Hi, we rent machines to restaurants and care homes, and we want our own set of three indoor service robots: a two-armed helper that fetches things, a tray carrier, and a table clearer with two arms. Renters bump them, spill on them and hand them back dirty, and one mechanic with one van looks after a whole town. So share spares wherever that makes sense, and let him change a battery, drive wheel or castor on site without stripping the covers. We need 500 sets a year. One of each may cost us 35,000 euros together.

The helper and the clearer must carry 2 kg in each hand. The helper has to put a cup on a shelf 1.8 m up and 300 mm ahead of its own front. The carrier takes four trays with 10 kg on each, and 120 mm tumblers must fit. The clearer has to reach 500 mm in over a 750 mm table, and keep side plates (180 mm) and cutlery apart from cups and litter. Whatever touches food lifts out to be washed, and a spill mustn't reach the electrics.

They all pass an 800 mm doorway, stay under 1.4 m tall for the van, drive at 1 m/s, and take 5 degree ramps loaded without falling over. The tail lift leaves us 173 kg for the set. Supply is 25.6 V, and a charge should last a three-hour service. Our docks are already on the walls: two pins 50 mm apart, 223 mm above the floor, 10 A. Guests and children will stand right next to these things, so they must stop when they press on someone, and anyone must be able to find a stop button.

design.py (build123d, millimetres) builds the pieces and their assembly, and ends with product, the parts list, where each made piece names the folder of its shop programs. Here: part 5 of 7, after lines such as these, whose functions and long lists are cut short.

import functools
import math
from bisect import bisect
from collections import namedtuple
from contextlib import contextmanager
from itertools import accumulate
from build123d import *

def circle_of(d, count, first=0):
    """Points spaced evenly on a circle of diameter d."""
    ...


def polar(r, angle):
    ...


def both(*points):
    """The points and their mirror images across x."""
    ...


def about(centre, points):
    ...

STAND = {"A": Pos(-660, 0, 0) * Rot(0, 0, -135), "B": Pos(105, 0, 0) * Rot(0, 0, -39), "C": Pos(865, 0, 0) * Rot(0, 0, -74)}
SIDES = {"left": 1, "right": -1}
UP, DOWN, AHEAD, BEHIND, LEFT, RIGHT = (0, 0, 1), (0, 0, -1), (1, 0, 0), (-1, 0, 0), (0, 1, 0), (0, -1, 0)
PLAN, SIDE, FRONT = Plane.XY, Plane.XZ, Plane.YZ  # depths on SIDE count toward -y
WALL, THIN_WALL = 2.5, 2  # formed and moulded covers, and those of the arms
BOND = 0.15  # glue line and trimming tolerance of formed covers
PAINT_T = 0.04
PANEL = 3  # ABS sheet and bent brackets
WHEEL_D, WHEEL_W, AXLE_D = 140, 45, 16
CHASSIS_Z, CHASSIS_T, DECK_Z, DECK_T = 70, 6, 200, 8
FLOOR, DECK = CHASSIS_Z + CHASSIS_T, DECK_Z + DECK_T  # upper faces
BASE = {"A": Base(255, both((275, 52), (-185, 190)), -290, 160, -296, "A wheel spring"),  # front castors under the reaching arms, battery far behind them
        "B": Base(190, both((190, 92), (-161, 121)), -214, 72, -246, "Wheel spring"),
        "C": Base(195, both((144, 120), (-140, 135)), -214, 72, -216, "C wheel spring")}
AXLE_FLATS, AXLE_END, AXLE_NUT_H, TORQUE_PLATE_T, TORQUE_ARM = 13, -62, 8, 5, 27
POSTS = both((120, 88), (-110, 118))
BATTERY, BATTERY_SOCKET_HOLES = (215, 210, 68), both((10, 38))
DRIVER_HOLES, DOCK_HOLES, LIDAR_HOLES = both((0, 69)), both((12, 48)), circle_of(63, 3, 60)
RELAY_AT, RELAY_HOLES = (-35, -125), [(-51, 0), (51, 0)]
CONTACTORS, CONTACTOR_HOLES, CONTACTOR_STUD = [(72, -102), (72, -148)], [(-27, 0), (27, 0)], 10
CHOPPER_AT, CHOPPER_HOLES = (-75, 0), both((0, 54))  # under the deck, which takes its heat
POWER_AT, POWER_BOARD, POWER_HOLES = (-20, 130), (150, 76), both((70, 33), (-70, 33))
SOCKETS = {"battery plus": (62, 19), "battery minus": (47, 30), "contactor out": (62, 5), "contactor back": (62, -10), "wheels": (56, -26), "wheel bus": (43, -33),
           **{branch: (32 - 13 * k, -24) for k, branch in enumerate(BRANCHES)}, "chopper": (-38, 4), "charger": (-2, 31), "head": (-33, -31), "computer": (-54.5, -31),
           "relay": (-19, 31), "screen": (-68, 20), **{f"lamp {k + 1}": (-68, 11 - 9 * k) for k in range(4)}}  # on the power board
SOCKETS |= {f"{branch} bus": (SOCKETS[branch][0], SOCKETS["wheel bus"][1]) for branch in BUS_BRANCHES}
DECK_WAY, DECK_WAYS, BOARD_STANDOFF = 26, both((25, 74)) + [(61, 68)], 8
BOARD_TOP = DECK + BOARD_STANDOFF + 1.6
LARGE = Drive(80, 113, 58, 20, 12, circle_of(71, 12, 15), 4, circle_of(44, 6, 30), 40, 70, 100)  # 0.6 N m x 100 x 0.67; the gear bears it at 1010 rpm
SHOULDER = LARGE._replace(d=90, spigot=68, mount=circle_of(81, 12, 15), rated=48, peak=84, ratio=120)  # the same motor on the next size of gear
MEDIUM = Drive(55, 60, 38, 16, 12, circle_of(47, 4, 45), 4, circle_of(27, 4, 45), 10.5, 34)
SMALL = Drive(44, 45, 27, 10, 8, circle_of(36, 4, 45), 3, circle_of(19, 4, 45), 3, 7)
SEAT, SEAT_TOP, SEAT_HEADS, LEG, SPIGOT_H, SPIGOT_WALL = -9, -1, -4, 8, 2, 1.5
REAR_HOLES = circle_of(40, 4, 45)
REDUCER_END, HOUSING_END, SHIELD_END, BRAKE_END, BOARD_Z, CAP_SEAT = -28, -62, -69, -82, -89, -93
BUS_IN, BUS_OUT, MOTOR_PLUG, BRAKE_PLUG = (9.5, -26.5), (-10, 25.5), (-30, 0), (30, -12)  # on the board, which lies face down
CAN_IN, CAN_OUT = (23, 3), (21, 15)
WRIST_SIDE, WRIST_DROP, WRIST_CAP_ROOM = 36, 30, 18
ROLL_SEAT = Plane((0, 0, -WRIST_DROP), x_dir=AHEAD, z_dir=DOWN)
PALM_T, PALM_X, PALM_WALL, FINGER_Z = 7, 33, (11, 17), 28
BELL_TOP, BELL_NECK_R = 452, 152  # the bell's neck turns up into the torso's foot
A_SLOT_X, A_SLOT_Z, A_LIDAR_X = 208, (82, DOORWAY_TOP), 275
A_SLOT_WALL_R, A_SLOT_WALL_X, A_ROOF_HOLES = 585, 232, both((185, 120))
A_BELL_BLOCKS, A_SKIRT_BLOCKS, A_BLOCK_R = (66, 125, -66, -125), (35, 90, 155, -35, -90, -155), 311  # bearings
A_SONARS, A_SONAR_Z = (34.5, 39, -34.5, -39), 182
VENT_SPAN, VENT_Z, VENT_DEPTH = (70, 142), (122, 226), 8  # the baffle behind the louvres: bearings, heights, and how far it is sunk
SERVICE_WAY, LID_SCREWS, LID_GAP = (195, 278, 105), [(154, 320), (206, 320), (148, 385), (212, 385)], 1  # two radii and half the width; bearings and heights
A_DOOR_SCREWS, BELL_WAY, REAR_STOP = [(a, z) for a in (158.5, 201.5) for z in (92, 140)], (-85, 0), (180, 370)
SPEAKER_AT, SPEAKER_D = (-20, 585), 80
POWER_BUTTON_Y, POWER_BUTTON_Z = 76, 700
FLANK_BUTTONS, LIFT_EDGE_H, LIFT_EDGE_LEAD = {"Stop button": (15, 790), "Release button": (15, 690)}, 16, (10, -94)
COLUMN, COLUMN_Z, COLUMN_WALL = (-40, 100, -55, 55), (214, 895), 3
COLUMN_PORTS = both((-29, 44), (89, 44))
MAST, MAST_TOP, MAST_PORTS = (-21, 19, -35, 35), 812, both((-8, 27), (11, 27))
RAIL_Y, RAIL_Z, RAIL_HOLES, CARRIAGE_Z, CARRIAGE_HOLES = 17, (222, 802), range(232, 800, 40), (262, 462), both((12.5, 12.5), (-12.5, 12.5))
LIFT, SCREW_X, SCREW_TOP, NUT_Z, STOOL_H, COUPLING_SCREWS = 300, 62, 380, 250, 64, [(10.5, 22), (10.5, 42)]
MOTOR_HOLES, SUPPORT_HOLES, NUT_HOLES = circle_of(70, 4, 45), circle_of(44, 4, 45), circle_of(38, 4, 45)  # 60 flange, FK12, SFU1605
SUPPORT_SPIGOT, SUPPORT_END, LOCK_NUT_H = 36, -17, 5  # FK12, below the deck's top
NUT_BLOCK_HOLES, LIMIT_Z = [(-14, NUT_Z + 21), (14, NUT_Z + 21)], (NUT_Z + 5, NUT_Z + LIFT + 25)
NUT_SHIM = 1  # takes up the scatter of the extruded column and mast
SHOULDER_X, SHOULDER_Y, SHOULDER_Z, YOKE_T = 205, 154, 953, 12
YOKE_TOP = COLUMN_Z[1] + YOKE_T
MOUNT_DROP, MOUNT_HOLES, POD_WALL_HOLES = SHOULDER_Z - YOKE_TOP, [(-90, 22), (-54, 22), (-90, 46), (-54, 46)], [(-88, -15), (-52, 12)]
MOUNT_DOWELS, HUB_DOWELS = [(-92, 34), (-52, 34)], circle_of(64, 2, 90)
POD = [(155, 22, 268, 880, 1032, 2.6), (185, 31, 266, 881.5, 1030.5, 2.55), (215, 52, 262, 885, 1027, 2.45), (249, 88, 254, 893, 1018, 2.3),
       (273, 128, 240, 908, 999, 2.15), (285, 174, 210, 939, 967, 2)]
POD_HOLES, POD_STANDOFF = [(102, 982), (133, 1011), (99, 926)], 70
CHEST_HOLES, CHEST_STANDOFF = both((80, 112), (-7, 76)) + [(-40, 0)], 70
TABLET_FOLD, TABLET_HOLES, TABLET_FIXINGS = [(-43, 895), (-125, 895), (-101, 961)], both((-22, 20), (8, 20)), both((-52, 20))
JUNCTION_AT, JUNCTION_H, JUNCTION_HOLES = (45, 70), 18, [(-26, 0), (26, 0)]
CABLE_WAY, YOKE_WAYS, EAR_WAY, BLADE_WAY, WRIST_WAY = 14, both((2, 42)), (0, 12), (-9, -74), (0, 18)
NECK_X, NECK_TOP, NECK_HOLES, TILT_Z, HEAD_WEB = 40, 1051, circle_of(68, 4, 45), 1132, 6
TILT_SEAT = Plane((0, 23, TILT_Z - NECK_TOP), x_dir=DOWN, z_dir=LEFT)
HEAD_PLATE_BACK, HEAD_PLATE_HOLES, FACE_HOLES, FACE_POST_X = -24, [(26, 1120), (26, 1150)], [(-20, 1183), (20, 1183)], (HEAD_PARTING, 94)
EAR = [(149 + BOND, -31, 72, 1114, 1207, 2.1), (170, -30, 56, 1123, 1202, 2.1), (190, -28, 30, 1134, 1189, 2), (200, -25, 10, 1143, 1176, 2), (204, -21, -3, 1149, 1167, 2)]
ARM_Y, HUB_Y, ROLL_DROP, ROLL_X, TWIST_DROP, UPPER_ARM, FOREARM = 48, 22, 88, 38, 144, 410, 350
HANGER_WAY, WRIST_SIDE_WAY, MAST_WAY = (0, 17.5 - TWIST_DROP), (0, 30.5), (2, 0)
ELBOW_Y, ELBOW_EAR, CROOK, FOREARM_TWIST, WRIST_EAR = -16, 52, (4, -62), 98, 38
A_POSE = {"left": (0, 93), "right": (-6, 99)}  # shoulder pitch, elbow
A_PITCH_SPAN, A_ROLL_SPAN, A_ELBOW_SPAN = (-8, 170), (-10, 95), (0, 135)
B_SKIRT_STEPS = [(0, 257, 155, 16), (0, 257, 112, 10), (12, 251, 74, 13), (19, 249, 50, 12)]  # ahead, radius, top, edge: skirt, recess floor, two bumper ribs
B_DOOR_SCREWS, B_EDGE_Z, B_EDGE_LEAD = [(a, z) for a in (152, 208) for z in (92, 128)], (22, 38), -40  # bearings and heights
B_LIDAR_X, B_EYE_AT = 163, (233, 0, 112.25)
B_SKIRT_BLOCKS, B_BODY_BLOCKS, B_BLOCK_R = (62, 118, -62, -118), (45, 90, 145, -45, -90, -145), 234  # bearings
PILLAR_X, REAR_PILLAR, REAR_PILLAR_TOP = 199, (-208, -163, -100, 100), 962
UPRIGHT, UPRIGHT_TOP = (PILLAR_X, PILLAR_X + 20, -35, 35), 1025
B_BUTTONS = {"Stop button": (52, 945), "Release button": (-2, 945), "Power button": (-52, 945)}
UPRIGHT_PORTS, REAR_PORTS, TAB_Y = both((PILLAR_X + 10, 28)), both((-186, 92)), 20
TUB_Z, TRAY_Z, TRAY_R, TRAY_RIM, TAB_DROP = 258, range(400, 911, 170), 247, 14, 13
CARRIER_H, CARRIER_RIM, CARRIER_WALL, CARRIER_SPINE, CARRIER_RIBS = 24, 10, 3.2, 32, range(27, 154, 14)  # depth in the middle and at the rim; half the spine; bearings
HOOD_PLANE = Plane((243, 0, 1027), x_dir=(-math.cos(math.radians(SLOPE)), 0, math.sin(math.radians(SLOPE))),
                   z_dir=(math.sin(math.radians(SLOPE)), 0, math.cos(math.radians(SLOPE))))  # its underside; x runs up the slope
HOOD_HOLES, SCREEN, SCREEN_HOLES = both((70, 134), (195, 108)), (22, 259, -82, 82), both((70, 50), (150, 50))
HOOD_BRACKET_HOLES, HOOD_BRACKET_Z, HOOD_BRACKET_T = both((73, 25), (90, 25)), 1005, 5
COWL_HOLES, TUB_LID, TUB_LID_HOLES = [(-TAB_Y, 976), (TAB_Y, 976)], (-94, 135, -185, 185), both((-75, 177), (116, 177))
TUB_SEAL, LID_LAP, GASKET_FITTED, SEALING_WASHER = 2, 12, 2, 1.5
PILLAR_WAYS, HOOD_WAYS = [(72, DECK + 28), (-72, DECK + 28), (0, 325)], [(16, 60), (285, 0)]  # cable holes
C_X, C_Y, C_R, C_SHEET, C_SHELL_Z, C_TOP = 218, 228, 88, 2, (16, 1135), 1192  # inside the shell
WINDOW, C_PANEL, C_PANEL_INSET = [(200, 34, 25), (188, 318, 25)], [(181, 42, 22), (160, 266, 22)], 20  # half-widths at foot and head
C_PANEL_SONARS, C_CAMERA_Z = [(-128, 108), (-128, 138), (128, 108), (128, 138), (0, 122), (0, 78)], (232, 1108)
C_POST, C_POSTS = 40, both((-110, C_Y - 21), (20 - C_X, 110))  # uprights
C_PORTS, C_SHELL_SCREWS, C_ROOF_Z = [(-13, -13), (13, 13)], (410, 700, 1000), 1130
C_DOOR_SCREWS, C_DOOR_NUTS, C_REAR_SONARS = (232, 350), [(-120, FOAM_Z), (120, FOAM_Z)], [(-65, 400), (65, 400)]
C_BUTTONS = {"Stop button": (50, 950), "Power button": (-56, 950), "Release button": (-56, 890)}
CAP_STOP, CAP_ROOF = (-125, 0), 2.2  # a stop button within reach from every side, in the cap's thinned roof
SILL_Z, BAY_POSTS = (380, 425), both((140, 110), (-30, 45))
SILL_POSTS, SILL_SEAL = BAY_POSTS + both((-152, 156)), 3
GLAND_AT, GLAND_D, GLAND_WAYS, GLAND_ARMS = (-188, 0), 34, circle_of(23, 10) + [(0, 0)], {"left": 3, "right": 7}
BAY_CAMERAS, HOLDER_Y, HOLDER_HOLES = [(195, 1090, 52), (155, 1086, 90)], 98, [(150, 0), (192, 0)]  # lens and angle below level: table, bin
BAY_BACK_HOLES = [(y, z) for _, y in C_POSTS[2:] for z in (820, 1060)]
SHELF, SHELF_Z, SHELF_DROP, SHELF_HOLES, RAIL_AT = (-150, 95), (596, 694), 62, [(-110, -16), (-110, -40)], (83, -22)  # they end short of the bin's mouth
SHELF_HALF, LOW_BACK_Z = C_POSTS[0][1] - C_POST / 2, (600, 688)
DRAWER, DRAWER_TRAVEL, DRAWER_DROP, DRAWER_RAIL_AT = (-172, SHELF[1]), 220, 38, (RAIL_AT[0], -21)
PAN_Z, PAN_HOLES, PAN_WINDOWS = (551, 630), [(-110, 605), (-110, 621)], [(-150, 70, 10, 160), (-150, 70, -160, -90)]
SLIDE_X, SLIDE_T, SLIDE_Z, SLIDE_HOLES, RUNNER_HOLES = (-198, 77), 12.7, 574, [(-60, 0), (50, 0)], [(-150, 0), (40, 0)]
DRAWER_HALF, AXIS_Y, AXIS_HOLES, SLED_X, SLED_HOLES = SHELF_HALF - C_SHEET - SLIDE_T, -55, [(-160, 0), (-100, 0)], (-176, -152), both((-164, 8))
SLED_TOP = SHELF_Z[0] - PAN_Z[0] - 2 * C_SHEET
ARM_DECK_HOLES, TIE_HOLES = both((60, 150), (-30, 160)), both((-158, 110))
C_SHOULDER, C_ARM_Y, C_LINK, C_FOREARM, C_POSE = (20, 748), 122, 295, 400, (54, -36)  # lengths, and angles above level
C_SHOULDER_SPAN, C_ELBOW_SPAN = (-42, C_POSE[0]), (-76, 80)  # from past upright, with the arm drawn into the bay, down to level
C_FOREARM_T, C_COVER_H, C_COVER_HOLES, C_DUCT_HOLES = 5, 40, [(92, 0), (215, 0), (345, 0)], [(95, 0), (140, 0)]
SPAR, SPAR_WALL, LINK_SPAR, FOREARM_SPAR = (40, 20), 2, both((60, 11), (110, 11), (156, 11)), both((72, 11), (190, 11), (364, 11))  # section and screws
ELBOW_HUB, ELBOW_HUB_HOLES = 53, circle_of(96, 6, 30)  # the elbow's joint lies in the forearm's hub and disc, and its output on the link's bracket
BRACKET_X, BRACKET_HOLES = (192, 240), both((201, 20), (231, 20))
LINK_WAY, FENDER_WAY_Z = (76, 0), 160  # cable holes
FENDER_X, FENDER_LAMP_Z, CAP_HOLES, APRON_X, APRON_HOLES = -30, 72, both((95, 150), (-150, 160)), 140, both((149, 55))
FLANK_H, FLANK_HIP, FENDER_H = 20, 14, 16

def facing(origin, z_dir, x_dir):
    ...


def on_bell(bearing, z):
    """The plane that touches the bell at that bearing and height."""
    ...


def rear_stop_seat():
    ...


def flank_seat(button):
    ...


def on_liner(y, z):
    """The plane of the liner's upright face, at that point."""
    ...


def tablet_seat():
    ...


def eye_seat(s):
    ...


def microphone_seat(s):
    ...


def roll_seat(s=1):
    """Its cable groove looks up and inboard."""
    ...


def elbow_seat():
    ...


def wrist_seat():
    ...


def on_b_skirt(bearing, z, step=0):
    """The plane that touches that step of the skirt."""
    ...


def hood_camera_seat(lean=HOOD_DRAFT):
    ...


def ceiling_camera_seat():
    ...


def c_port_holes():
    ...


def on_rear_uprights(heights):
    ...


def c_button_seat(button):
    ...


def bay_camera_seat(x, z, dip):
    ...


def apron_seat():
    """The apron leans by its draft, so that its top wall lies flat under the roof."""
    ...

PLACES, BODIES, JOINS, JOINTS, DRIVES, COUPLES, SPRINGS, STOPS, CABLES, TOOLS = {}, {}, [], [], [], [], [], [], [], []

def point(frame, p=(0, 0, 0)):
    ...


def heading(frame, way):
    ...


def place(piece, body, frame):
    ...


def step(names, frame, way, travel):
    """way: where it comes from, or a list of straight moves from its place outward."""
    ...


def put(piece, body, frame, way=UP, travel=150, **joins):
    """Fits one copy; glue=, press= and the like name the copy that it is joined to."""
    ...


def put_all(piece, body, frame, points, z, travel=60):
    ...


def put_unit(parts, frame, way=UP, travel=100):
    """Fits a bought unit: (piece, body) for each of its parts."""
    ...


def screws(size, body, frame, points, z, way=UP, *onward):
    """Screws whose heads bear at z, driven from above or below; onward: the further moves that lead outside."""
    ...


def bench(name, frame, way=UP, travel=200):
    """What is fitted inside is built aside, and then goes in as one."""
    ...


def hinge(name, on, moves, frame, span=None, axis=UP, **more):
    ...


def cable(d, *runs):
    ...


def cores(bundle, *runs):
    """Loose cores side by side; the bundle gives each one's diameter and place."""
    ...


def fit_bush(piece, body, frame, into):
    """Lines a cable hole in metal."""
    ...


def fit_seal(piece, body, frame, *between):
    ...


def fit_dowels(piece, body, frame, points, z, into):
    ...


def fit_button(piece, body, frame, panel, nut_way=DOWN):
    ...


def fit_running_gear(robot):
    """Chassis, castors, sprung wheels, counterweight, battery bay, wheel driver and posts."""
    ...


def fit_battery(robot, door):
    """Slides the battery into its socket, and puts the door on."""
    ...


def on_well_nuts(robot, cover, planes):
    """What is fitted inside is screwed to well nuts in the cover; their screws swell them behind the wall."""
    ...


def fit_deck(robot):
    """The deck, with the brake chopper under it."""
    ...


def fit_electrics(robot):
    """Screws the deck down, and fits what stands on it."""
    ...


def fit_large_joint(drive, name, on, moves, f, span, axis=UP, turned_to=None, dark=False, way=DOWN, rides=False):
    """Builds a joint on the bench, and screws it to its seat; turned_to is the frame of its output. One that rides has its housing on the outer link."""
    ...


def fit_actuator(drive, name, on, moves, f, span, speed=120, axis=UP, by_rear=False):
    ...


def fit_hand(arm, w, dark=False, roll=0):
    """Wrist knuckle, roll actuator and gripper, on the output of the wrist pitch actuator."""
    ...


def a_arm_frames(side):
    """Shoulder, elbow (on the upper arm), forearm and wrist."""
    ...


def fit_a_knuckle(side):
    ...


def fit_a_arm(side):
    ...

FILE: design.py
def fit_a_lift():
    f, base, top = STAND["A"], "A base", "A shoulders"
    axis, across = f * Pos(SCREW_X, 0, DECK), f * FRONT.location
    motor = f * Pos(SCREW_X, 0, DECK_Z - STOOL_H)
    deck = fit_deck("A")
    fit_bush("Deck sleeve", base, f * Pos(*MAST_WAY, DECK_Z), deck)
    put("Mast", base, f)
    screws("M6x25", base, f, MAST_PORTS, DECK_Z, DOWN)
    for y in (RAIL_Y, -RAIL_Y):
        step([place("Lift rail", base, f * Pos(0, y, 0))], f, BEHIND, 50)
        screws("M3x12", base, across, [(y, z) for z in RAIL_HOLES[::2]], MAST[0] - 5.5, DOWN)
        for z in CARRIAGE_Z:
            put("Lift carriage", top, f * Pos(0, y, z), travel=650)
    for z in LIMIT_Z:
        put("Limit switch", base, across * Pos(0, z, MAST[1]))
        screws("M3x10", base, across, [(-8, z), (8, z)], MAST[1] + 5)
    put("Screw support", base, axis)
    screws("M4x16", base, axis, SUPPORT_HOLES, 10)
    with bench("A ball screw", f):
        screw, nut = step([place("Ball screw", "A lift screw", axis), place("Ball nut", top, f * Pos(SCREW_X, 0, NUT_Z))], f, UP, 50)
        put("Nut block", top, f, travel=400)
        screws("M5x20", top, axis, NUT_HOLES, NUT_Z - 10 - DECK, DOWN)
        put("Stop washer", "A lift screw", axis * Pos(0, 0, SCREW_TOP))  # the nut meets it 6 past the top of the stroke; 6 below the bottom the column meets the deck
        screws("M6x12", "A lift screw", axis, [(0, 0)], SCREW_TOP + 3)
    put("Lock nut", "A lift screw", axis * Pos(0, 0, SUPPORT_END - LOCK_NUT_H - 0.05), DOWN)
    with bench("A lift motor", f, DOWN):
        drive = put_unit([("Lift motor", base), ("Lift motor shaft", "A lift screw")], motor)
        coupling = put("Lift coupling", "A lift screw", motor, clamp=drive[1])
        screws("M3x10", "A lift screw", motor * SIDE.location, COUPLING_SCREWS[:1], 4)
        put("Motor stool", base, motor)
    screws("M5x80", base, motor, MOTOR_HOLES, -8, DOWN, (0, 0, -100))
    screws("M3x10", "A lift screw", motor * SIDE.location, COUPLING_SCREWS[1:], 4, UP, (0, 0, 60))
    JOINS.append([coupling, screw, "clamp"])
    put("Column", top, f, travel=650)
    screws("M3x6", top, across, [spot for y in (RAIL_Y, -RAIL_Y) for z in CARRIAGE_Z for spot in about((y, z), CARRIAGE_HOLES)], COLUMN[0], DOWN)
    put("Nut shim", top, across * Pos(0, 0, COLUMN[1] - COLUMN_WALL - NUT_SHIM), (0, 1, 0), 660)
    put_all("Button screw M5x12", top, across, NUT_BLOCK_HOLES, COLUMN[1])
    JOINTS.append({"name": "A lift", "type": "slide", "on": base, "moves": top, "at": point(f, (MAST[0] - 6, 0, CARRIAGE_Z[0])), "axis": UP, "range": [0, LIFT]})
    hinge("A lift screw", base, "A lift screw", axis)
    COUPLES.append({"follows": "A lift screw", "drive": "A lift", "ratio": -360 / 5, "between": [screw, nut], "unit": True})
    DRIVES.append({"joint": "A lift", "by": drive, "rated": 700, "peak": 1500, "speed": 50, "brake": True})  # 0.64 N m on a lead of 5


def fit_a_covers():
    f, base = STAND["A"], "A base"
    with bench("A body", f, travel=900):
        bell = put("Bell", base, f)
        for a in A_BELL_BLOCKS:
            put("Bell block", base, f * Rot(0, 0, a), [(-20, 0, 0), (0, 0, -150)], glue=bell)
        for a in A_SONARS:
            put("Sonar", base, f * on_bell(a, A_SONAR_Z).offset(BOND + PAINT_T).location, glue=bell)
        halves = []
        for side, s in SIDES.items():
            put("Vent", base, f * Rot(0, 0, s * sum(VENT_SPAN) / 2), [(-70, 0, 0), (0, 0, -250)], glue=bell)
            halves.append(put(f"Torso {side}", base, f, (0, s, 0), glue=bell))
            put("Speaker", base, f * facing((SPEAKER_AT[0], s * 118, SPEAKER_AT[1]), (0, s, 0), UP).location, glue=halves[-1])
        for button in FLANK_BUTTONS:
            fit_button(button, base, f * flank_seat(button).offset(2 * BOND).location, WALL + 0.6 + BOND)
        with bench("A liner", f, AHEAD):
            liner = put("Torso liner", base, f, glue=halves[0])
            fit_button("Power button", base, f * on_liner(POWER_BUTTON_Y, POWER_BUTTON_Z).location, 2)
        lid = put("Torso lid", base, f, glue=halves[0])
        JOINS.extend([piece, halves[1], "glue"] for piece in (liner, lid, halves[0]))
        put("Lift safety edge", base, f, glue=lid)
        put("Column sleeve", base, f, DOWN, 500, glue=bell)
    screws("4.2x19", base, f, [polar(A_BLOCK_R, a) for a in A_BELL_BLOCKS], CHASSIS_Z, DOWN)
    with on_well_nuts("A", bell, [on_bell(*at) for at in LID_SCREWS + A_DOOR_SCREWS]):
        with bench("A service lid", f * rear_stop_seat().location):
            put("Service lid", base, f * rear_stop_seat().location)
            fit_button("Stop button", base, f * rear_stop_seat().location, PANEL)
        fit_battery("A", "A battery door")
    with bench("A skirt", f, DOWN):
        skirt = put("A skirt", base, f)
        bumper = put("A bumper", base, f, AHEAD, glue=skirt)
        put("Front safety edge", base, f, AHEAD, glue=bumper)
        put("Rear safety edge", base, f * Rot(0, 0, 180), AHEAD, glue=skirt)
        for a in A_SKIRT_BLOCKS:
            put("A skirt block", base, f * Rot(0, 0, a), BEHIND, glue=skirt)
    screws("M4x8", base, f, [polar(A_BLOCK_R, a) for a in A_SKIRT_BLOCKS], CHASSIS_Z - WALL, DOWN)


def a_pitch_seat(s):
    return STAND["A"] * facing((SHOULDER_X, s * SHOULDER_Y, SHOULDER_Z), (0, -s, 0), BEHIND).location

def fit_a_shoulders():
    f, top = STAND["A"], "A shoulders"
    neck = f * Pos(NECK_X, 0, NECK_TOP)
    with bench("A yoke", f):
        yoke = put("Yoke plate", top, f * Pos(0, 0, COLUMN_Z[1]))
        for x, y in YOKE_WAYS:
            fit_bush("Yoke bush", top, f * Pos(x, y, COLUMN_Z[1]), yoke)
        put_all("Junction box", top, f, both(JUNCTION_AT), YOKE_TOP)
        screws("M4x12", top, f, both(*about(JUNCTION_AT, JUNCTION_HOLES)), YOKE_TOP + 4)
        with bench("A tablet", f, BEHIND):
            put("Tablet bracket", top, f)
            put("Tablet", top, f * tablet_seat().location)
            screws("M4x8", top, f * tablet_seat().location, TABLET_HOLES, -PANEL, DOWN)
        screws("M4x12", top, f, TABLET_FIXINGS, COLUMN_Z[1] - PANEL, DOWN)
        for side, s in SIDES.items():
            mount = f * Pos(SHOULDER_X, s * SHOULDER_Y, SHOULDER_Z)
            wall, inboard = f * Pos(0, s * (POD[0][0] - PANEL), 0) * SIDE.location, (0, 0, s)
            fit_dowels("Dowel 5x16", top, mount, [(x, s * y) for x, y in MOUNT_DOWELS], -MOUNT_DROP - 8, yoke)
            put(f"Shoulder mount {side}", top, mount)
            screws("M6x20", top, mount, [(x, s * y) for x, y in MOUNT_HOLES], 10 - MOUNT_DROP)
            fit_large_joint(SHOULDER, f"A {side} shoulder pitch", top, f"A {side} knuckle", a_pitch_seat(s), [a - A_POSE[side][0] for a in A_PITCH_SPAN], (0, 0, s),
                            a_pitch_seat(s) * Rot(0, 0, s * A_POSE[side][0]))
            plate = put("Pod wall", top, f * Pos(0, s * (POD[0][0] - PANEL / 2), 0), [(0, -s * 4, 0), (0, 0, 150)])
            screws("M4x10", top, wall, about((SHOULDER_X, SHOULDER_Z), POD_WALL_HOLES), 0, inboard)
            with bench(f"A {side} pod", f, (0, s, 0)):
                put(f"Pod {side}", top, f)
                posts = f * facing((0, s * (POD[0][0] + POD_STANDOFF), 0), (0, -s, 0), AHEAD).location
                put_all("Standoff 70", top, posts, [(x, s * z) for x, z in POD_HOLES], 0)
            screws("M3x8", top, wall, POD_HOLES, 0, inboard)
            put("Shoulder ring", top, a_pitch_seat(s) * Pos(0, 0, SHOULDER_Y - POD[0][0] + PANEL + BOND), travel=30, glue=plate)
    screws("M6x25", top, f, COLUMN_PORTS, YOKE_TOP)
    with bench("A neck", f):
        put("Neck post", top, neck)
        fit_actuator(SMALL, "A head pan", top, "A neck", neck, (-120, 120))
    screws("M4x16", top, f, about((NECK_X, 0), NECK_HOLES), YOKE_TOP + 6)


def fit_a_head():
    f, head = STAND["A"], "A head"
    neck = f * Pos(NECK_X, 0, NECK_TOP)
    tilt = neck * TILT_SEAT.location
    fit_bush("Pilot bush", "A neck", neck * Pos(0, 0, 6), put("Neck bracket", "A neck", neck))
    screws("M3x12", "A neck", neck, SMALL.output, 6)
    fit_actuator(SMALL, "A head tilt", "A neck", head, tilt, (-20, 20))
    put("Head plate", head, f, LEFT)
    screws("M3x12", head, tilt, SMALL.output, HEAD_WEB)
    with bench("A head back", f, BEHIND):
        back = put("Head back", head, f)
        for side, s in SIDES.items():
            ring = put(f"Ear ring {side}", head, f, (0, s, 0), glue=back)
            ear = put(f"Ear {side}", head, f, (0, s, 0), glue=ring)
            put("Microphone", head, f * microphone_seat(s).location, glue=ear)
            tip = f * Pos(sum(EAR[-1][1:3]) / 2, s * EAR[-1][0], sum(EAR[-1][3:5]) / 2) * Rot(0, 0, 90 - 90 * s)
            JOINS.append([put_unit([("Aerial base", head), ("Aerial", head)][:1 + (s > 0)], tip, LEFT)[0], ear, "glue"])
    screws("M3x8", head, f * FRONT.location, HEAD_PLATE_HOLES, HEAD_PLATE_BACK - WALL, DOWN, (0, 0, -40))
    with bench("A face", f, AHEAD):
        shell = put("Head shell", head, f)
        put_all("Standoff 70", head, f * facing((FACE_POST_X[1], 0, 0), BEHIND, RIGHT).location, FACE_HOLES, 0)
        for s in (1, -1):
            put("Eye camera", head, f * eye_seat(s).location, glue=shell)
    screws("M3x8", head, f * FRONT.location, FACE_HOLES, FACE_POST_X[0] - WALL, DOWN, (0, 0, -80))


def fit_a():
    f, base = STAND["A"], "A base"
    fit_running_gear("A")
    put("Lidar", base, f * Pos(A_LIDAR_X, 0, FLOOR))
    screws("M3x10", base, f, about((A_LIDAR_X, 0), LIDAR_HOLES), FLOOR + 4)
    put_all("Standoff 70", base, f, A_ROOF_HOLES, FLOOR)
    with bench("A slot", f):
        roof = put("Slot roof", base, f * Pos(0, 0, A_SLOT_Z[1]))
        put("Slot wall", base, f, DOWN, glue=roof)
    screws("M3x8", base, f, A_ROOF_HOLES, A_SLOT_Z[1] + PANEL)
    with bench("A lift", f):
        fit_a_lift()
    fit_electrics("A")
    fit_a_covers()
    fit_a_shoulders()
    for side in SIDES:
        fit_a_knuckle(side)
    for side in SIDES:
        fit_a_arm(side)
    put_all("Standoff 70", "A shoulders", f, CHEST_HOLES, YOKE_TOP)
    put("Chest cover", "A shoulders", f, travel=200)
    screws("M3x8", "A shoulders", f, CHEST_HOLES, YOKE_TOP + CHEST_STANDOFF + WALL, UP, (0, 0, 40))
    fit_a_head()


def fit_b():
    f, base = STAND["B"], "B base"
    across, hood = f * FRONT.location, f * HOOD_PLANE.location
    fit_running_gear("B")
    put_all("Standoff 60", base, f, about((B_LIDAR_X, 0), LIDAR_HOLES), FLOOR)
    put("Lidar", base, f * Pos(B_LIDAR_X, 0, FLOOR + 60))
    screws("M3x10", base, f, about((B_LIDAR_X, 0), LIDAR_HOLES), FLOOR + 64)
    with bench("B skirt", f):
        skirt = put("B skirt", base, f)
        for a in B_SKIRT_BLOCKS:
            put("B skirt block", base, f * Rot(0, 0, a), DOWN, glue=skirt)
        put("Lidar drum", base, f, glue=skirt)
        put("B safety edge", base, f * Pos(B_SKIRT_STEPS[-1][0], 0, 0), AHEAD, glue=skirt)
        pod = put("Camera pod", base, f * Pos(B_EYE_AT), glue=skirt)
        put("Floor camera", base, f * Pos(B_EYE_AT) * facing((0, 0, 23), AHEAD, LEFT).location, glue=pod)
    screws("4.2x19", base, f, [polar(B_BLOCK_R, a) for a in B_SKIRT_BLOCKS], CHASSIS_Z, DOWN)
    with on_well_nuts("B", skirt, [on_b_skirt(*at) for at in B_DOOR_SCREWS]):
        fit_battery("B", "B battery door")
    with bench("B frame", f):
        fit_deck("B")
        put("Front upright", base, f)
        pillar = put("Rear pillar", base, f)
        for y, z in PILLAR_WAYS:
            fit_bush("Cable bush", base, across * Pos(y, z, REAR_PILLAR[1] - LEG), pillar)
        screws("M6x25", base, f, UPRIGHT_PORTS + REAR_PORTS, DECK_Z, DOWN)
    fit_electrics("B")
    with bench("B body", f, travel=900):
        body = put("B body", base, f)
        for a in B_BODY_BLOCKS:
            put("B body block", base, f * Rot(0, 0, a), BEHIND, glue=body)
        strips = [put("Pillar strip", base, f * Pos(0, 0, (TUB_Z + UPRIGHT_TOP) / 2) * Rot(turn, 0, 0), BEHIND, glue=body) for turn in (0, 180)]
        panel = put("Pillar panel", base, f, BEHIND)
        JOINS.extend([panel, strip, "glue"] for strip in strips)
    screws("M4x10", base, f, [polar(B_BLOCK_R, a) for a in B_BODY_BLOCKS], DECK + WALL, UP, (0, 0, 40))
    tub, lid = f * Pos(0, 0, TUB_Z), f * Pos(0, 0, TUB_Z + PANEL + GASKET_FITTED)
    tub_floor = put("Tub floor", base, tub, travel=850)
    fit_seal("Tub seal", base, tub, tub_floor, body)
    fit_seal("Pillar seal", base, tub, tub_floor, pillar)
    with bench("B pillar foot", f, AHEAD):
        foot = put("Pillar foot", base, f, glue=pillar)
        put("Depth camera", base, f * facing((REAR_PILLAR[1] + 20 - WALL, 0, 325), AHEAD, LEFT).location, DOWN, glue=foot)
    put_all("Standoff 55", base, f, TUB_LID_HOLES, DECK)
    put("Lid gasket", base, tub * Pos(0, 0, PANEL), glue=tub_floor)
    put("Tub lid", base, lid, [(0, 0, 30), (0, 480, 0)])
    put_all("Sealing washer M3", base, lid, TUB_LID_HOLES, PANEL)
    screws("M3x10", base, lid, TUB_LID_HOLES, PANEL + SEALING_WASHER)
    put("Low facing", base, across * Pos(0, 0, REAR_PILLAR[1]), glue=pillar)
    carriers, way_out = {}, [(0, -22, 0), (400, 0, 0)]
    for z in TRAY_Z:
        carriers[z] = put("Tray carrier", base, f * Pos(0, 0, z) * Rot(180, 0, 0), DOWN, 1100 - z)
        level = [(y, z - TAB_DROP) for y in (-TAB_Y, TAB_Y)]
        screws("M5x20", base, across, level, PILLAR_X - PANEL - CARRIER_WALL, DOWN, *way_out)
        screws("M5x12", base, across, level, REAR_PILLAR[1] + CARRIER_WALL, UP, *way_out)
    for z in TRAY_Z[:-1]:
        put("Pillar facing", base, across * Pos(0, z + 17, REAR_PILLAR[1]), glue=pillar)
    for button, at in B_BUTTONS.items():
        fit_button(button, base, f * facing((REAR_PILLAR[0], *at), BEHIND, UP).location, WALL, [(0, 0, -29), (60, 0, 0)])
    put("Pillar cap", base, f * Pos(0, 0, REAR_PILLAR_TOP))
    screws("M6x16", base, f, REAR_PORTS, REAR_PILLAR_TOP + 3.5)
    with bench("B head", f):
        floor = put("Hood floor", base, hood)
        for x, y in HOOD_WAYS:
            fit_bush("Cable bush", base, hood * Pos(x, y, 0), floor)
        put("Hood bracket", base, f, DOWN)
        screws("M5x16", base, hood, HOOD_BRACKET_HOLES, -HOOD_BRACKET_T, DOWN)
        put_all("Hood nut", base, hood, HOOD_BRACKET_HOLES, PANEL)
        put("Screen", base, hood)
        screws("M4x10", base, hood, SCREEN_HOLES, 0, DOWN)
        with bench("B hood", hood):
            cover = put("Hood", base, hood)
            put("Depth camera", base, hood * hood_camera_seat().location, [(0, 0, -6), (0, 60, 0)], glue=cover)
        screws("4.2x13", base, hood, HOOD_HOLES, 0, DOWN)
    screws("M5x20", base, across, [(y, HOOD_BRACKET_Z) for y in (-TAB_Y, TAB_Y)], PILLAR_X - HOOD_BRACKET_T, DOWN)
    with bench("B cowl", f, [(-150, 0, 0), (0, 450, 0)]):
        dome = put("Camera dome", base, f, BEHIND, glue=put("Hood cowl", base, f))
        put("Floor camera", base, f * ceiling_camera_seat().offset(-13).location, glue=dome)
    screws("M4x16", base, across, COWL_HOLES, PILLAR_X - 2 * PANEL, DOWN)
    for z, carrier in carriers.items():
        put("Tray", base, f * Pos(0, 0, z + BOND + PAINT_T), [(0, 0, 5), (0, 500, 0)], rests=carrier)


def c_arm_frames(s):
    """The shoulder's output face, x along the link; the elbow's joint, which faces inboard, x along the forearm; and the wrist with its tool ahead."""
    f, ways = STAND["C"], [Vector(x, 0, z) for x, z in (polar(1, a) for a in C_POSE)]
    shoulder = Vector(C_SHOULDER[0], s * C_ARM_Y, C_SHOULDER[1])
    elbow = shoulder + ways[0] * C_LINK - Vector(0, s * SPAR[1], 0)
    wrist = elbow + ways[1] * C_FOREARM - Vector(0, s * (MEDIUM.length + WRIST_SIDE - ELBOW_HUB), 0)
    return f * facing(shoulder, (0, s, 0), ways[0]).location, f * facing(elbow, (0, -s, 0), ways[1]).location, f * facing(wrist, BEHIND, (0, 0, s)).location


def on_elbow_hub(hub):
    """The frame of the forearm's plate."""
    return hub * Rot(180, 0, 0) * Pos(0, 0, ELBOW_HUB)


def c_shoulder_seat(s):
    return STAND["C"] * facing((C_SHOULDER[0], s * C_ARM_Y, C_SHOULDER[1]), (0, s, 0), BEHIND).location


def fit_c_arm(side):
    s, base, arm = SIDES[side], "C base", f"C {side}"
    link, forearm = f"{arm} link", f"{arm} forearm"
    lower, hub, w = c_arm_frames(s)
    upper, output = on_elbow_hub(hub), lower * Pos(C_LINK, 0, -SPAR[1]) * Rot(180, 0, 0)
    mount = STAND["C"] * Pos(C_SHOULDER[0], s * C_ARM_Y, C_SHOULDER[1])
    fit_dowels("Dowel 5x16", base, mount, [(x, -s * y) for x, y in MOUNT_DOWELS], -MOUNT_DROP - 7.5, "Arm deck-1")
    put("Shoulder mount " + ("right" if s > 0 else "left"), base, mount)
    screws("M6x16", base, mount, [(x, -s * y) for x, y in MOUNT_HOLES], 10 - MOUNT_DROP)
    fit_large_joint(SHOULDER, f"{arm} shoulder", base, link, c_shoulder_seat(s), C_SHOULDER_SPAN, (0, 0, s), lower, dark=True, way=[(0, 0, -12), (-150, 0, 0)])
    with bench(link, lower):
        fit_bush("Cable bush", link, lower * Pos(LINK_WAY), put("Lower link", link, lower))
        put("Link spar", link, lower * Rot(180, 0, 0))
        screws("M4x10", link, lower, LINK_SPAR, -SPAR_WALL, DOWN)
        put("Elbow bracket", link, lower, DOWN)
        screws("M5x20", link, lower, BRACKET_HOLES, LEG)
        with bench(f"{arm} elbow", hub, DOWN):
            put("Elbow hub", forearm, hub)
            fit_large_joint(LARGE, f"{arm} elbow", forearm, link, hub, C_ELBOW_SPAN, (0, 0, s), output, dark=True, rides=True)
        screws("M4x16", link, output, LARGE.output, LEG)
        put("Link duct", link, lower, DOWN)
        screws("4.2x13", link, lower, C_DUCT_HOLES, -SPAR[1] - WALL, DOWN)
    screws("M4x16", link, lower, LARGE.output, LEG)
    fit_bush("Deck sleeve", forearm, upper * Pos(C_FOREARM, 0), put("Forearm plate", forearm, upper))
    screws("M4x12", forearm, upper, ELBOW_HUB_HOLES, C_FOREARM_T)
    put("Forearm spar", forearm, upper * Pos(0, 0, C_FOREARM_T))
    screws("M4x8", forearm, upper, FOREARM_SPAR, C_FOREARM_T + SPAR_WALL)
    with bench(f"{arm} hand", upper, AHEAD):
        case = upper * Pos(C_FOREARM, 0, -MEDIUM.length) * Rot(180, 0, 0)
        parts = step([place("Medium actuator case", forearm, case), place("Medium actuator output", f"{arm} wrist", w * wrist_seat().location)], case, UP, 50)
        fit_hand(arm, w, dark=True, roll=-90 * s)
    screws("M3x10", forearm, upper, about((C_FOREARM, 0), REAR_HOLES), C_FOREARM_T)
    hinge(f"{arm} wrist pitch", forearm, f"{arm} wrist", case * Pos(0, 0, -15), (-180, 45), (0, 0, s))
    DRIVES.append({"joint": f"{arm} wrist pitch", "by": parts, "rated": MEDIUM.rated, "peak": MEDIUM.peak, "speed": 120, "brake": True})
    with bench(f"{arm} cover", upper):
        cover = put("Forearm cover", forearm, upper)
        for x, y in C_COVER_HOLES:
            put("Cover boss", forearm, upper * Pos(x, y, C_FOREARM_T + SPAR[1]), DOWN, glue=cover)
    screws("4.2x38", forearm, upper, C_COVER_HOLES, 0, DOWN)


def fit_c_drawer():
    """Gives the mat that the dish tray stands on."""
    f, base, drawer = STAND["C"], "C base", "C drawer"
    level, axis = f * Pos(0, 0, SHELF_Z[0]), f * Pos(0, AXIS_Y, PAN_Z[0] + C_SHEET)
    sides = [f * facing((0, s * (SHELF_HALF - C_SHEET), SLIDE_Z), (0, -s, 0), AHEAD).location for s in (1, -1)]
    with bench("C lower shelf", f, AHEAD, 450):
        put("Drawer pan", base, f * Pos(0, 0, PAN_Z[0]))
        parts = put_unit([("Drawer axis", base), ("Drawer sled", drawer)], axis)
        screws("M4x8", base, axis, AXIS_HOLES, -C_SHEET, DOWN)
        with bench(drawer, f):
            mat = put("Tray mat", drawer, level, glue=put("Drawer", drawer, level))
            put("Drawer rail", drawer, level * Pos(DRAWER_RAIL_AT[0], 0, DRAWER_RAIL_AT[1]), AHEAD)
            for way in (UP, DOWN):
                screws("M6x16", drawer, level * SIDE.location, [DRAWER_RAIL_AT], way[2] * DRAWER_HALF, way)
            for side in sides:
                put_unit([("Drawer slide", base), ("Drawer runner", drawer)], side, DOWN)
                screws("M4x8", drawer, side, RUNNER_HOLES, SLIDE_T + C_SHEET)
        for side in sides:
            screws("M4x8", base, side, SLIDE_HOLES, -C_SHEET, DOWN)
        screws("M4x8", drawer, axis, SLED_HOLES, SLED_TOP + C_SHEET)
    for way in (UP, DOWN):
        screws("M6x10", base, f * SIDE.location, PAN_HOLES, way[2] * (C_SHEET - SHELF_HALF), way, (400, 0, 0))
    JOINTS.append({"name": drawer, "type": "slide", "on": base, "moves": drawer, "at": point(f, (0, 0, SLIDE_Z)), "axis": heading(f, AHEAD), "range": [0, DRAWER_TRAVEL]})
    STOPS.extend({"joint": drawer, "at": end, "between": parts[::-1]} for end in (0, DRAWER_TRAVEL))
    DRIVES.append({"joint": drawer, "by": parts, "rated": 50, "peak": 80, "speed": 150})  # 0.13 N m on a lead of 8, half of it lost
    return mat


def fit_c():
    f, base = STAND["C"], "C base"
    across, panel_x, arm_deck = f * FRONT.location, C_X - C_PANEL_INSET, SHELF_Z[1] + DECK_T
    fit_running_gear("C")
    with bench("C frame", f):
        fit_deck("C")
        put_all("Side upright", base, f, C_POSTS[:2], 0)
        put_all("Rear upright", base, f, C_POSTS[2:], 0)
        put_all("Bay post", base, f, SILL_POSTS, DECK)
        screws("M6x25", base, f, c_port_holes(), DECK_Z, DOWN)
        screws("M6x20", base, f, SILL_POSTS, DECK_Z, DOWN)
    fit_electrics("C")
    with bench("C shell", f, travel=1150):
        shell = put("C shell", base, f)
        frame = put("Panel frame", base, f, BEHIND, glue=shell)
        panel = put("Front panel", base, f, BEHIND, glue=frame)
        for y, z in C_PANEL_SONARS:
            put("Sonar", base, across * Pos(y, z, panel_x), glue=panel)
        put("Depth camera", base, across * Pos(0, C_CAMERA_Z[0], panel_x - C_SHEET), DOWN, glue=panel)
        for side, s in SIDES.items():
            flank = f * facing((FENDER_X, s * (C_Y + C_SHEET), 0), (0, s, 0), (-s, 0, 0)).location
            fit_bush("Cable bush", base, flank * Pos(0, FENDER_WAY_Z, -C_SHEET), shell)
            skin, hip = put(f"Flank {side}", base, flank * Pos(s * FENDER_X, 0, BOND), glue=shell), flank * Pos(0, 0, FLANK_HIP + BOND)
            with bench(f"C {side} fender", hip):
                fender = put("Fender", base, hip, glue=skin)
                put("Fender lamp", base, hip * Pos(0, FENDER_LAMP_Z, FENDER_H - WALL), DOWN, glue=fender)
    screws("M4x8", base, across, on_rear_uprights(C_SHELL_SCREWS), -C_X - C_SHEET, DOWN)
    back = f * facing((-C_X - C_SHEET, 0, 0), BEHIND, RIGHT).location
    for at in C_REAR_SONARS:
        put("Sonar", base, back * Pos(at), glue=shell)
    for at in C_DOOR_NUTS:
        put("Rivet nut", base, back * Pos(at), stake=shell)
    fit_battery("C", "C door")
    screws("M4x10", base, back, on_rear_uprights(C_DOOR_SCREWS) + C_DOOR_NUTS, C_SHEET)
    with bench("C sill", f, travel=800):
        sill = put("Sill", base, f)
        put("Cable gland", base, f * Pos(*GLAND_AT, SILL_Z[1]), glue=sill)
        for s in (1, -1):
            put("Corner lamp", base, f * Pos(C_X - C_R, s * (C_Y - C_R), SILL_Z[0] + 2 * BOND) * Rot(0, 0, 45 * s), glue=sill)
    fit_seal("Sill seal", base, f, sill, shell)
    put("Brow safety edge", base, f, [(0, 0, -10), (200, 0, 0)], glue=shell)
    put("Depth camera", base, across * Pos(0, C_CAMERA_Z[1], C_X), [(0, 0, -20), (0, 100, 0)], glue=shell)
    for button in C_BUTTONS:
        fit_button(button, base, f * c_button_seat(button).location, C_SHEET)
    put("Bay back", base, f, travel=450)
    screws("M4x8", base, across, BAY_BACK_HOLES, C_POST - C_X + 2)
    for s in (1, -1):
        put("Bay side", base, f * Pos(0, s * (C_Y - 1), 0), travel=750, glue=shell)
    put_all("Sealing washer M6", base, f, SILL_POSTS, SILL_Z[1] + BOND, 800)
    put_all("Button screw M6x16", base, f, SILL_POSTS, SILL_Z[1] + BOND + SEALING_WASHER, 800)
    put("Low back", base, f, AHEAD, 450)
    screws("M4x8", base, across, on_rear_uprights([sum(LOW_BACK_Z) / 2]), C_POST - C_X + 2)
    mat, level = fit_c_drawer(), f * Pos(0, 0, SHELF_Z[1])
    with bench("C upper shelf", f, AHEAD, 450):
        put("Shelf", base, level)
        put("Arm deck", base, level)
        screws("M6x10", base, level, ARM_DECK_HOLES, -PANEL, DOWN)
        put("Deck tie", base, f * Pos(C_POST - C_X, 0, arm_deck))
        screws("M6x10", base, f, TIE_HOLES, arm_deck + 4)
        for side in SIDES:
            fit_c_arm(side)
    for way in (UP, DOWN):
        screws("M6x10", base, level * SIDE.location, SHELF_HOLES, way[2] * (PANEL - SHELF_HALF), way, (400, 0, 0))
    put("Shelf rail", base, level * Pos(RAIL_AT[0], 0, RAIL_AT[1]), AHEAD)
    for way in (UP, DOWN):
        screws("M6x16", base, level * SIDE.location, [RAIL_AT], way[2] * SHELF_HALF, way)
    put("Bin", base, f * Pos(0, 0, SILL_Z[1] + BOND), [(0, 0, 7), (400, 0, 0)], rests=sill)
    put("Dish tray", "C drawer", f * Pos(0, 0, SHELF_Z[0] + 2), [(0, 0, 5), (450, 0, 0)], rests=mat)
    screws("M6x10", base, across, [(y, arm_deck + 22) for _, y in TIE_HOLES], C_POST - C_X + 4)
    with bench("C roof", f, travel=400):
        put("C roof", base, f * Pos(0, 0, C_ROOF_Z))
        put("Apron", base, f * apron_seat().location, (0, -1, 0))
        screws("M4x12", base, f, APRON_HOLES, C_SHELL_Z[1])
        for x, y in APRON_HOLES:
            put("Apron nut", base, f * Pos(x, y, C_ROOF_Z - WALL) * Rot(180, 0, 0), [(0, 0, 10), (-60, 0, 0)])
        with bench("C cameras", f, DOWN):
            holder = put("Camera holder", base, f * Pos(0, HOLDER_Y, 0))
            for camera in BAY_CAMERAS:
                put("Floor camera", base, f * Pos(0, HOLDER_Y, 0) * bay_camera_seat(*camera).location, glue=holder)
        screws("4.2x13", base, f, about((0, HOLDER_Y), HOLDER_HOLES), C_SHELL_Z[1])
    screws("M6x20", base, f, c_port_holes(), C_SHELL_Z[1])
    with bench("C cap", f):
        cap = put("C cap", base, f)
        fit_button("Stop button", base, f * Pos(*CAP_STOP, C_TOP + BOND), CAP_ROOF + BOND)
        for x, y in CAP_HOLES:
            put("Cap boss", base, f * Pos(x, y, C_SHELL_Z[1]), DOWN, glue=cap)
    for s in (1, -1):
        screws("4.2x19", base, f, CAP_HOLES[s < 0::2], C_ROOF_Z, DOWN, (0, -45 * s, -45), (500, 0, 0))


# ---- Cables
# Battery, contactors and wheel driver have single cores. Arms and neck have loose, high-flex ETFE cores, which twist without strain.
# Every other lead is one sheath with all its cores, and has keyed plugs at either end
ARM_PAIR = [(2.2, -1.1, -0.9), (2.2, 1.1, -0.9)]  # 1.5 mm2, for the large joints
HAND_PAIR = [(1.6, -1.55, 1), (1.6, 1.55, 1)]  # 0.75 mm2, for the bought actuators and the grip servo
BUS_PAIR = [(1.6, 0, 1.5)]  # CAN, twisted; with both pairs it makes a bundle 5.3 across
THIN_CORES = [(1.6, *spot) for spot in circle_of(1.9, 3)]  # 0.75 mm2 and CAN
SLACK_LOOP = 110  # hangs in an arm's tube, behind the twist actuator
GROOVE = [(48, 0, -32), (38, 0, -37), *[(35, 0, z) for z in (-50, -60, -72, -82, BOARD_Z)]]
TO_PLUG = [(31, 4, -97), (24, 12, -96), (BUS_IN[0], -BUS_IN[1], BOARD_Z - 4)]
FROM_PLUG = [(BUS_OUT[0], -BUS_OUT[1], BOARD_Z - 4), (12, -25.5, -94), (20, -15, -103), (9, -3, -106)]
PAST_BOARD = [(32, 0, -100), (21, 0, -106), (9, 0, -106)]
TO_BUS_PLUG = [(35, 1, -99), (29.5, -1, -105.5), (23, -CAN_IN[1], -100), (CAN_IN[0], -CAN_IN[1], BOARD_Z - 4)]
FROM_BUS_PLUG = [(CAN_OUT[0], -CAN_OUT[1], BOARD_Z - 4), (20, -14, -100), (15, -9, -106), (8, -3, -106)]
OUTPUT_BORE = [(0, 0, -98), (0, 0, -86), (0, 0, 2)]
Runs = namedtuple("Runs", "supply_in supply_out bus_in bus_out past")


def at_joint(body, frame, start=0):
    """The runs at a large joint: to the plugs of its board, on from them, and past the board."""
    way_in = GROOVE[start:]
    return Runs(*[(body, frame, *run) for run in (way_in + TO_PLUG, FROM_PLUG + OUTPUT_BORE, way_in + TO_BUS_PLUG, FROM_BUS_PLUG + OUTPUT_BORE,
                                                  way_in + PAST_BOARD + OUTPUT_BORE)])


def on_board(socket):
    """A lead that rises from a socket of the power board."""
    (x, y), = about(POWER_AT, [SOCKETS[socket]])
    return [(x, y, BOARD_TOP), (x, y - 3, BOARD_TOP + 32)]


def off_terminal(terminal):
    """A core that leaves its ring lug on an M5 terminal of the power board."""
    (x, y), = about(POWER_AT, [SOCKETS[terminal]])
    return [(x + ahead, y, BOARD_TOP + 8) for ahead in (0, 18)]


def on_stud(k, s):
    """The left or right stud of the k-th contactor."""
    x, y = CONTACTORS[k]
    return x + 4, y + s * CONTACTOR_STUD, DECK + 42


def through_deck(s, k):
    """Down through the left or right cable hole, in the k-th place of seven."""
    (x, y), = about(DECK_WAYS[s < 0], [polar(8, 360 * k / 7)])
    return [(x, y, DECK + 6), (x, y, DECK_Z - 10)]


def wiring(robot):
    """Lays a cable within the robot's base."""
    return lambda d, *points: cable(d, (f"{robot} base", STAND[robot], *points))

def wire_base(robot, charger_way):
    f, lay, sizes = STAND[robot], wiring(robot), BASE[robot]
    socket, driver = sizes.battery_x + BATTERY[0] + 10, sizes.driver_x
    (way_x, way_y), (wheels_x, wheels_y, _) = DECK_WAYS[2], on_board("wheels")[0]
    for k, (pole, terminal) in enumerate(((-1, "battery plus"), (1, "battery minus"))):
        x, y = way_x + 3.5 * pole, way_y - 3 * pole
        lay(8, *off_terminal(terminal), (84 + 4 * pole, 141 + 4 * pole, 235), (88 + 5 * pole, 114, 248), (x + 10, y + 16, 240), (x, y, DECK), (x, y, DECK_Z), (x - 11, y - 6, 174),
            (socket + 9, 42 - 8 * pole, 160), (socket, 16 - 8 * pole, 136), (socket, 12 - 8 * pole, FLOOR + 40))  # 16 mm2
        x = wheels_x - 3.6 * pole
        lay(4.5, (x, wheels_y, BOARD_TOP), (x, wheels_y - 1, 240), (x - 2, 88, 255), (x - 4, 73 + 3 * pole, 240), *through_deck(1, k - 1),
            (45, 50 + 3 * pole, 148), (driver, 40 + 5 * pole, 130), (driver, 40 + 5 * pole, FLOOR + 31))  # 4 mm2
    lay(8, *off_terminal("contactor out"), (100, 124, 228), (121, 84, 232), (121, -58, 246), (108, -85, 250), on_stud(0, 1))
    lay(8, on_stud(0, -1), on_stud(1, 1))
    lay(8, *off_terminal("contactor back"), (93, 112, 227), (112, 80, 230), (112, -60, 232), (118, -122, 244), (106, -151, 250), on_stud(1, -1))
    lay(6, *on_board("chopper"), (-30, 108, 256), (2, 86, 250), *through_deck(1, 2), (0, 58, 172), (CHOPPER_AT[0] + 20, 30, 180))
    lay(3, (10, -94, 222), (26, -92, 226), *through_deck(-1, 6), (driver - 15, -35, 135), (driver - 15, -35, FLOOR + 31))  # wheel encoders and brake release
    lay(3, (-70, -90, 225), (-70, -45, 225))  # safety relay: USB
    lay(2.5, *on_board("wheel bus"), (24, 78, 240), (*DECK_WAYS[0], DECK), (30, 60, 170), (driver - 15, 25, 130), (driver - 15, 25, FLOOR + 31))
    lay(5, (sizes.dock_x + 13, 40, DECK + 20), (sizes.dock_x + 16, 62, DECK + 22), *charger_way, (-115, 146, 250), (-45, 150, 256), *on_board("charger")[::-1])
    lay(4, *on_board("computer"), (-80, 75, 246), (-80, 45, 228))
    lay(3, *on_board("relay"), (-46, 70, 254), (-46, -60, 252), (-46, -90, 225))
    for x, y in CONTACTORS:  # coil and mirror contact
        lay(3, (RELAY_AT[0] + 45, y - 6, 222), (x - 19, y - 6, 226))
    for side, s in SIDES.items():
        axle_end, round_post = sizes.half_track + AXLE_END, [(138, s * 112, 102), (100, s * 150, 104)] * (driver > POSTS[0][0])
        cable(5, (f"{robot} base", f, (driver - 20, s * 62, 95), (driver - 20, s * 85, 98), *round_post, (20, s * (axle_end - 20), 104)),
              (f"{robot} {side} swing arm", f, (4, s * (axle_end - 17), 85), (0, s * axle_end, WHEEL_D / 2)))


def under_deck(k):
    """A sensor lead from the computer down through the right cable hole."""
    return [(-58 - 5 * k, -45, 226), (-45 - 2 * k, -68 - 2 * k, 228 + 3 * k), (10, -70 - 2 * k, 230 + 3 * k), *through_deck(-1, k)]


def from_battery(robot):
    """The battery's on/off lead, up through the right cable hole and back along the deck."""
    x = BASE[robot].battery_x + BATTERY[0] + 10
    return [(x, -20, FLOOR + 40), (x, -34, 148), *through_deck(-1, 4)[::-1], (4, -82, 222), (-60, -80, 218)]


def from_relay(k):
    """A lead from the safety relay's k-th input."""
    return [(RELAY_AT[0] - 45, -100 - 6 * k, 224), (-100 - 3 * k, -96 - 6 * k, 232)]


def wire_hand(arm, w, slack, roll=0):
    """From the back of the pitch actuator through its bore to the roll actuator, and through that one's to the grip servo. slack: the loop behind the former."""
    back, top = w * Pos(0, WRIST_SIDE + MEDIUM.length, 0), SMALL.length - WRIST_DROP
    cores(THIN_CORES, (f"{arm} forearm", back, *slack, (0, -8, 0)),
          (f"{arm} wrist", w, (0, WRIST_SIDE, -2), (0, 27, 3), (0, 25, 14), (0, 23, top + 6), (0, 16, top + 9), (0, 10, top + 4), (0, 10, top)))
    cores(THIN_CORES, (f"{arm} wrist", w, (0, -15, top), (0, -14, top + 5), (0, -7.5, top + 9), (0, -1, top + 5), (0, 0, top), (0, 0, top - 10)),
          (f"{arm} hand", w * ROLL_SEAT.location * Rot(0, 0, roll), (0, 0, -8), (0, 0, 3), (0, 7, PALM_T + 3), (0, 17, PALM_T + 3), (0, 24, FINGER_Z - 15)))


def into_twist(drop):
    """Down a twist actuator's bore, round a hanging loop, and up into a socket in its back."""
    back = -drop - MEDIUM.length
    return [(0, 0, -drop), (0, 0, back), (4, 0, back - SLACK_LOOP), (-9, 0, back - SLACK_LOOP - 13), (-22, 0, back - SLACK_LOOP), (-19, 0, back)]


def out_of_twist(drop):
    return [(0, 19, -drop - MEDIUM.length), (0, 17, -drop - MEDIUM.length - 20)]


def on_junction(s, x, y):
    """A lead that rises from the left or right junction box."""
    return [(JUNCTION_AT[0] + x, s * (JUNCTION_AT[1] + y), YOKE_TOP + JUNCTION_H + z) for z in (0, 16)]


def into_torso(k):
    """Up through the hole in the bell's top, in the k-th place of six."""
    (x, y), = about(BELL_WAY, [polar(6, 60 * k)])
    return [(x, y, BELL_TOP - 25), (x, y, BELL_TOP + 10)]


def up_the_mast(s, out, start):
    """The runs up the mast, and in a hanging loop to the shoulders."""
    f, y = STAND["A"], s * (YOKE_WAYS[0][1] + out)
    return (("A base", f, *start, (8, s * 30, 172), (2 + out, s * 6, 192), (2 + out, s * 5, DECK), (2 + out, s * 8, MAST_TOP), (8, s * 13, 830), (24, s * 24, 838),
             (42, s * 36, 828), (50, y, 805), (50, y, 640), (43, y, 620), (26, y, 612)), ("A shoulders", f, (9, y, 622), (2, y, 650), (0, y, YOKE_TOP), (4, y + s * 8, 938)))


def wire_a_arm(side, from_board):
    f, s, arm, top = STAND["A"], SIDES[side], f"A {side}", "A shoulders"
    upper, forearm = f"{arm} upper arm", f"{arm} forearm"
    shoulder, e, g, w = a_arm_frames(side)
    pitch = at_joint(top, a_pitch_seat(s))
    roll = at_joint(f"{arm} knuckle", shoulder * roll_seat(s).location, 2)
    elbow = at_joint(upper, e * elbow_seat().location)
    pod = (top, f, (26, s * 86, 956), (62, s * 114, 954), (85, s * 154, SHOULDER_Z), (115, s * 182, SHOULDER_Z))
    knuckle = (f"{arm} knuckle", shoulder, (0, s * 40, 0), (0, s * 12, -1), (0, s * 2, -12), (1, s * 2, -36))
    hanger = (f"{arm} hanger", shoulder, (51, s * 24, -91), (55, s * 19, -99), (55, s * 6, -118), (49, 0, -126), (38, 0, -129), (28, 0, -131), (12, 0, -131), (3, 0, -134.5))
    ear = (upper, e, (*EAR_WAY, ELBOW_EAR + 10))
    blade = (f"{arm} elbow blade", g, (0, -27.5, -8), (0, -27.5, -30), (-7 * s, -27.5, -64), (-9 * s, -20, -74), (0, -3, -82))
    upper_twist, forearm_twist, onward = (upper, shoulder, *into_twist(TWIST_DROP)), (forearm, g, *into_twist(FOREARM_TWIST)), (upper, shoulder, *out_of_twist(TWIST_DROP))
    cores(ARM_PAIR, *up_the_mast(s, 2.5, on_board(f"{side} arm") + from_board), pod, pitch.supply_in)
    cores(ARM_PAIR, pitch.supply_out, knuckle, roll.supply_in)
    cores(ARM_PAIR, roll.supply_out, hanger, (upper, shoulder, *into_twist(TWIST_DROP)[:2], (24, -10, -250)), ear, elbow.supply_in)
    cores(BUS_PAIR, *up_the_mast(s, 2.5, on_board(f"{side} arm bus") + from_board), pod, pitch.bus_in)
    cores(BUS_PAIR, pitch.bus_out, knuckle, roll.bus_in)
    cores(BUS_PAIR, roll.bus_out, hanger, upper_twist)
    cores(BUS_PAIR, onward, ear, elbow.bus_in)
    cores(BUS_PAIR, elbow.bus_out, blade, forearm_twist)
    cores(HAND_PAIR, *up_the_mast(s, 2.5, on_board(f"{side} hand") + from_board), pod, pitch.past, knuckle, roll.past, hanger, upper_twist)
    cores(HAND_PAIR, onward, ear, elbow.past, blade, forearm_twist)
    back = WRIST_SIDE + MEDIUM.length
    cores(THIN_CORES, (forearm, g, *out_of_twist(FOREARM_TWIST)),
          (forearm, w, (0, 17, WRIST_EAR + 10), (0, 23, 34), (0, 40, 32), (0, back, 31), (0, back + 12, 21), (0, back, 10)))
    wire_hand(arm, w, [(0, 0, -10), (-2, 10, -14), (-12, 13, -24), (-26, 12, -14), (-29, 12, 0), (-20, 13, 3), (-7, 13, 0), (0, 4, 0)])
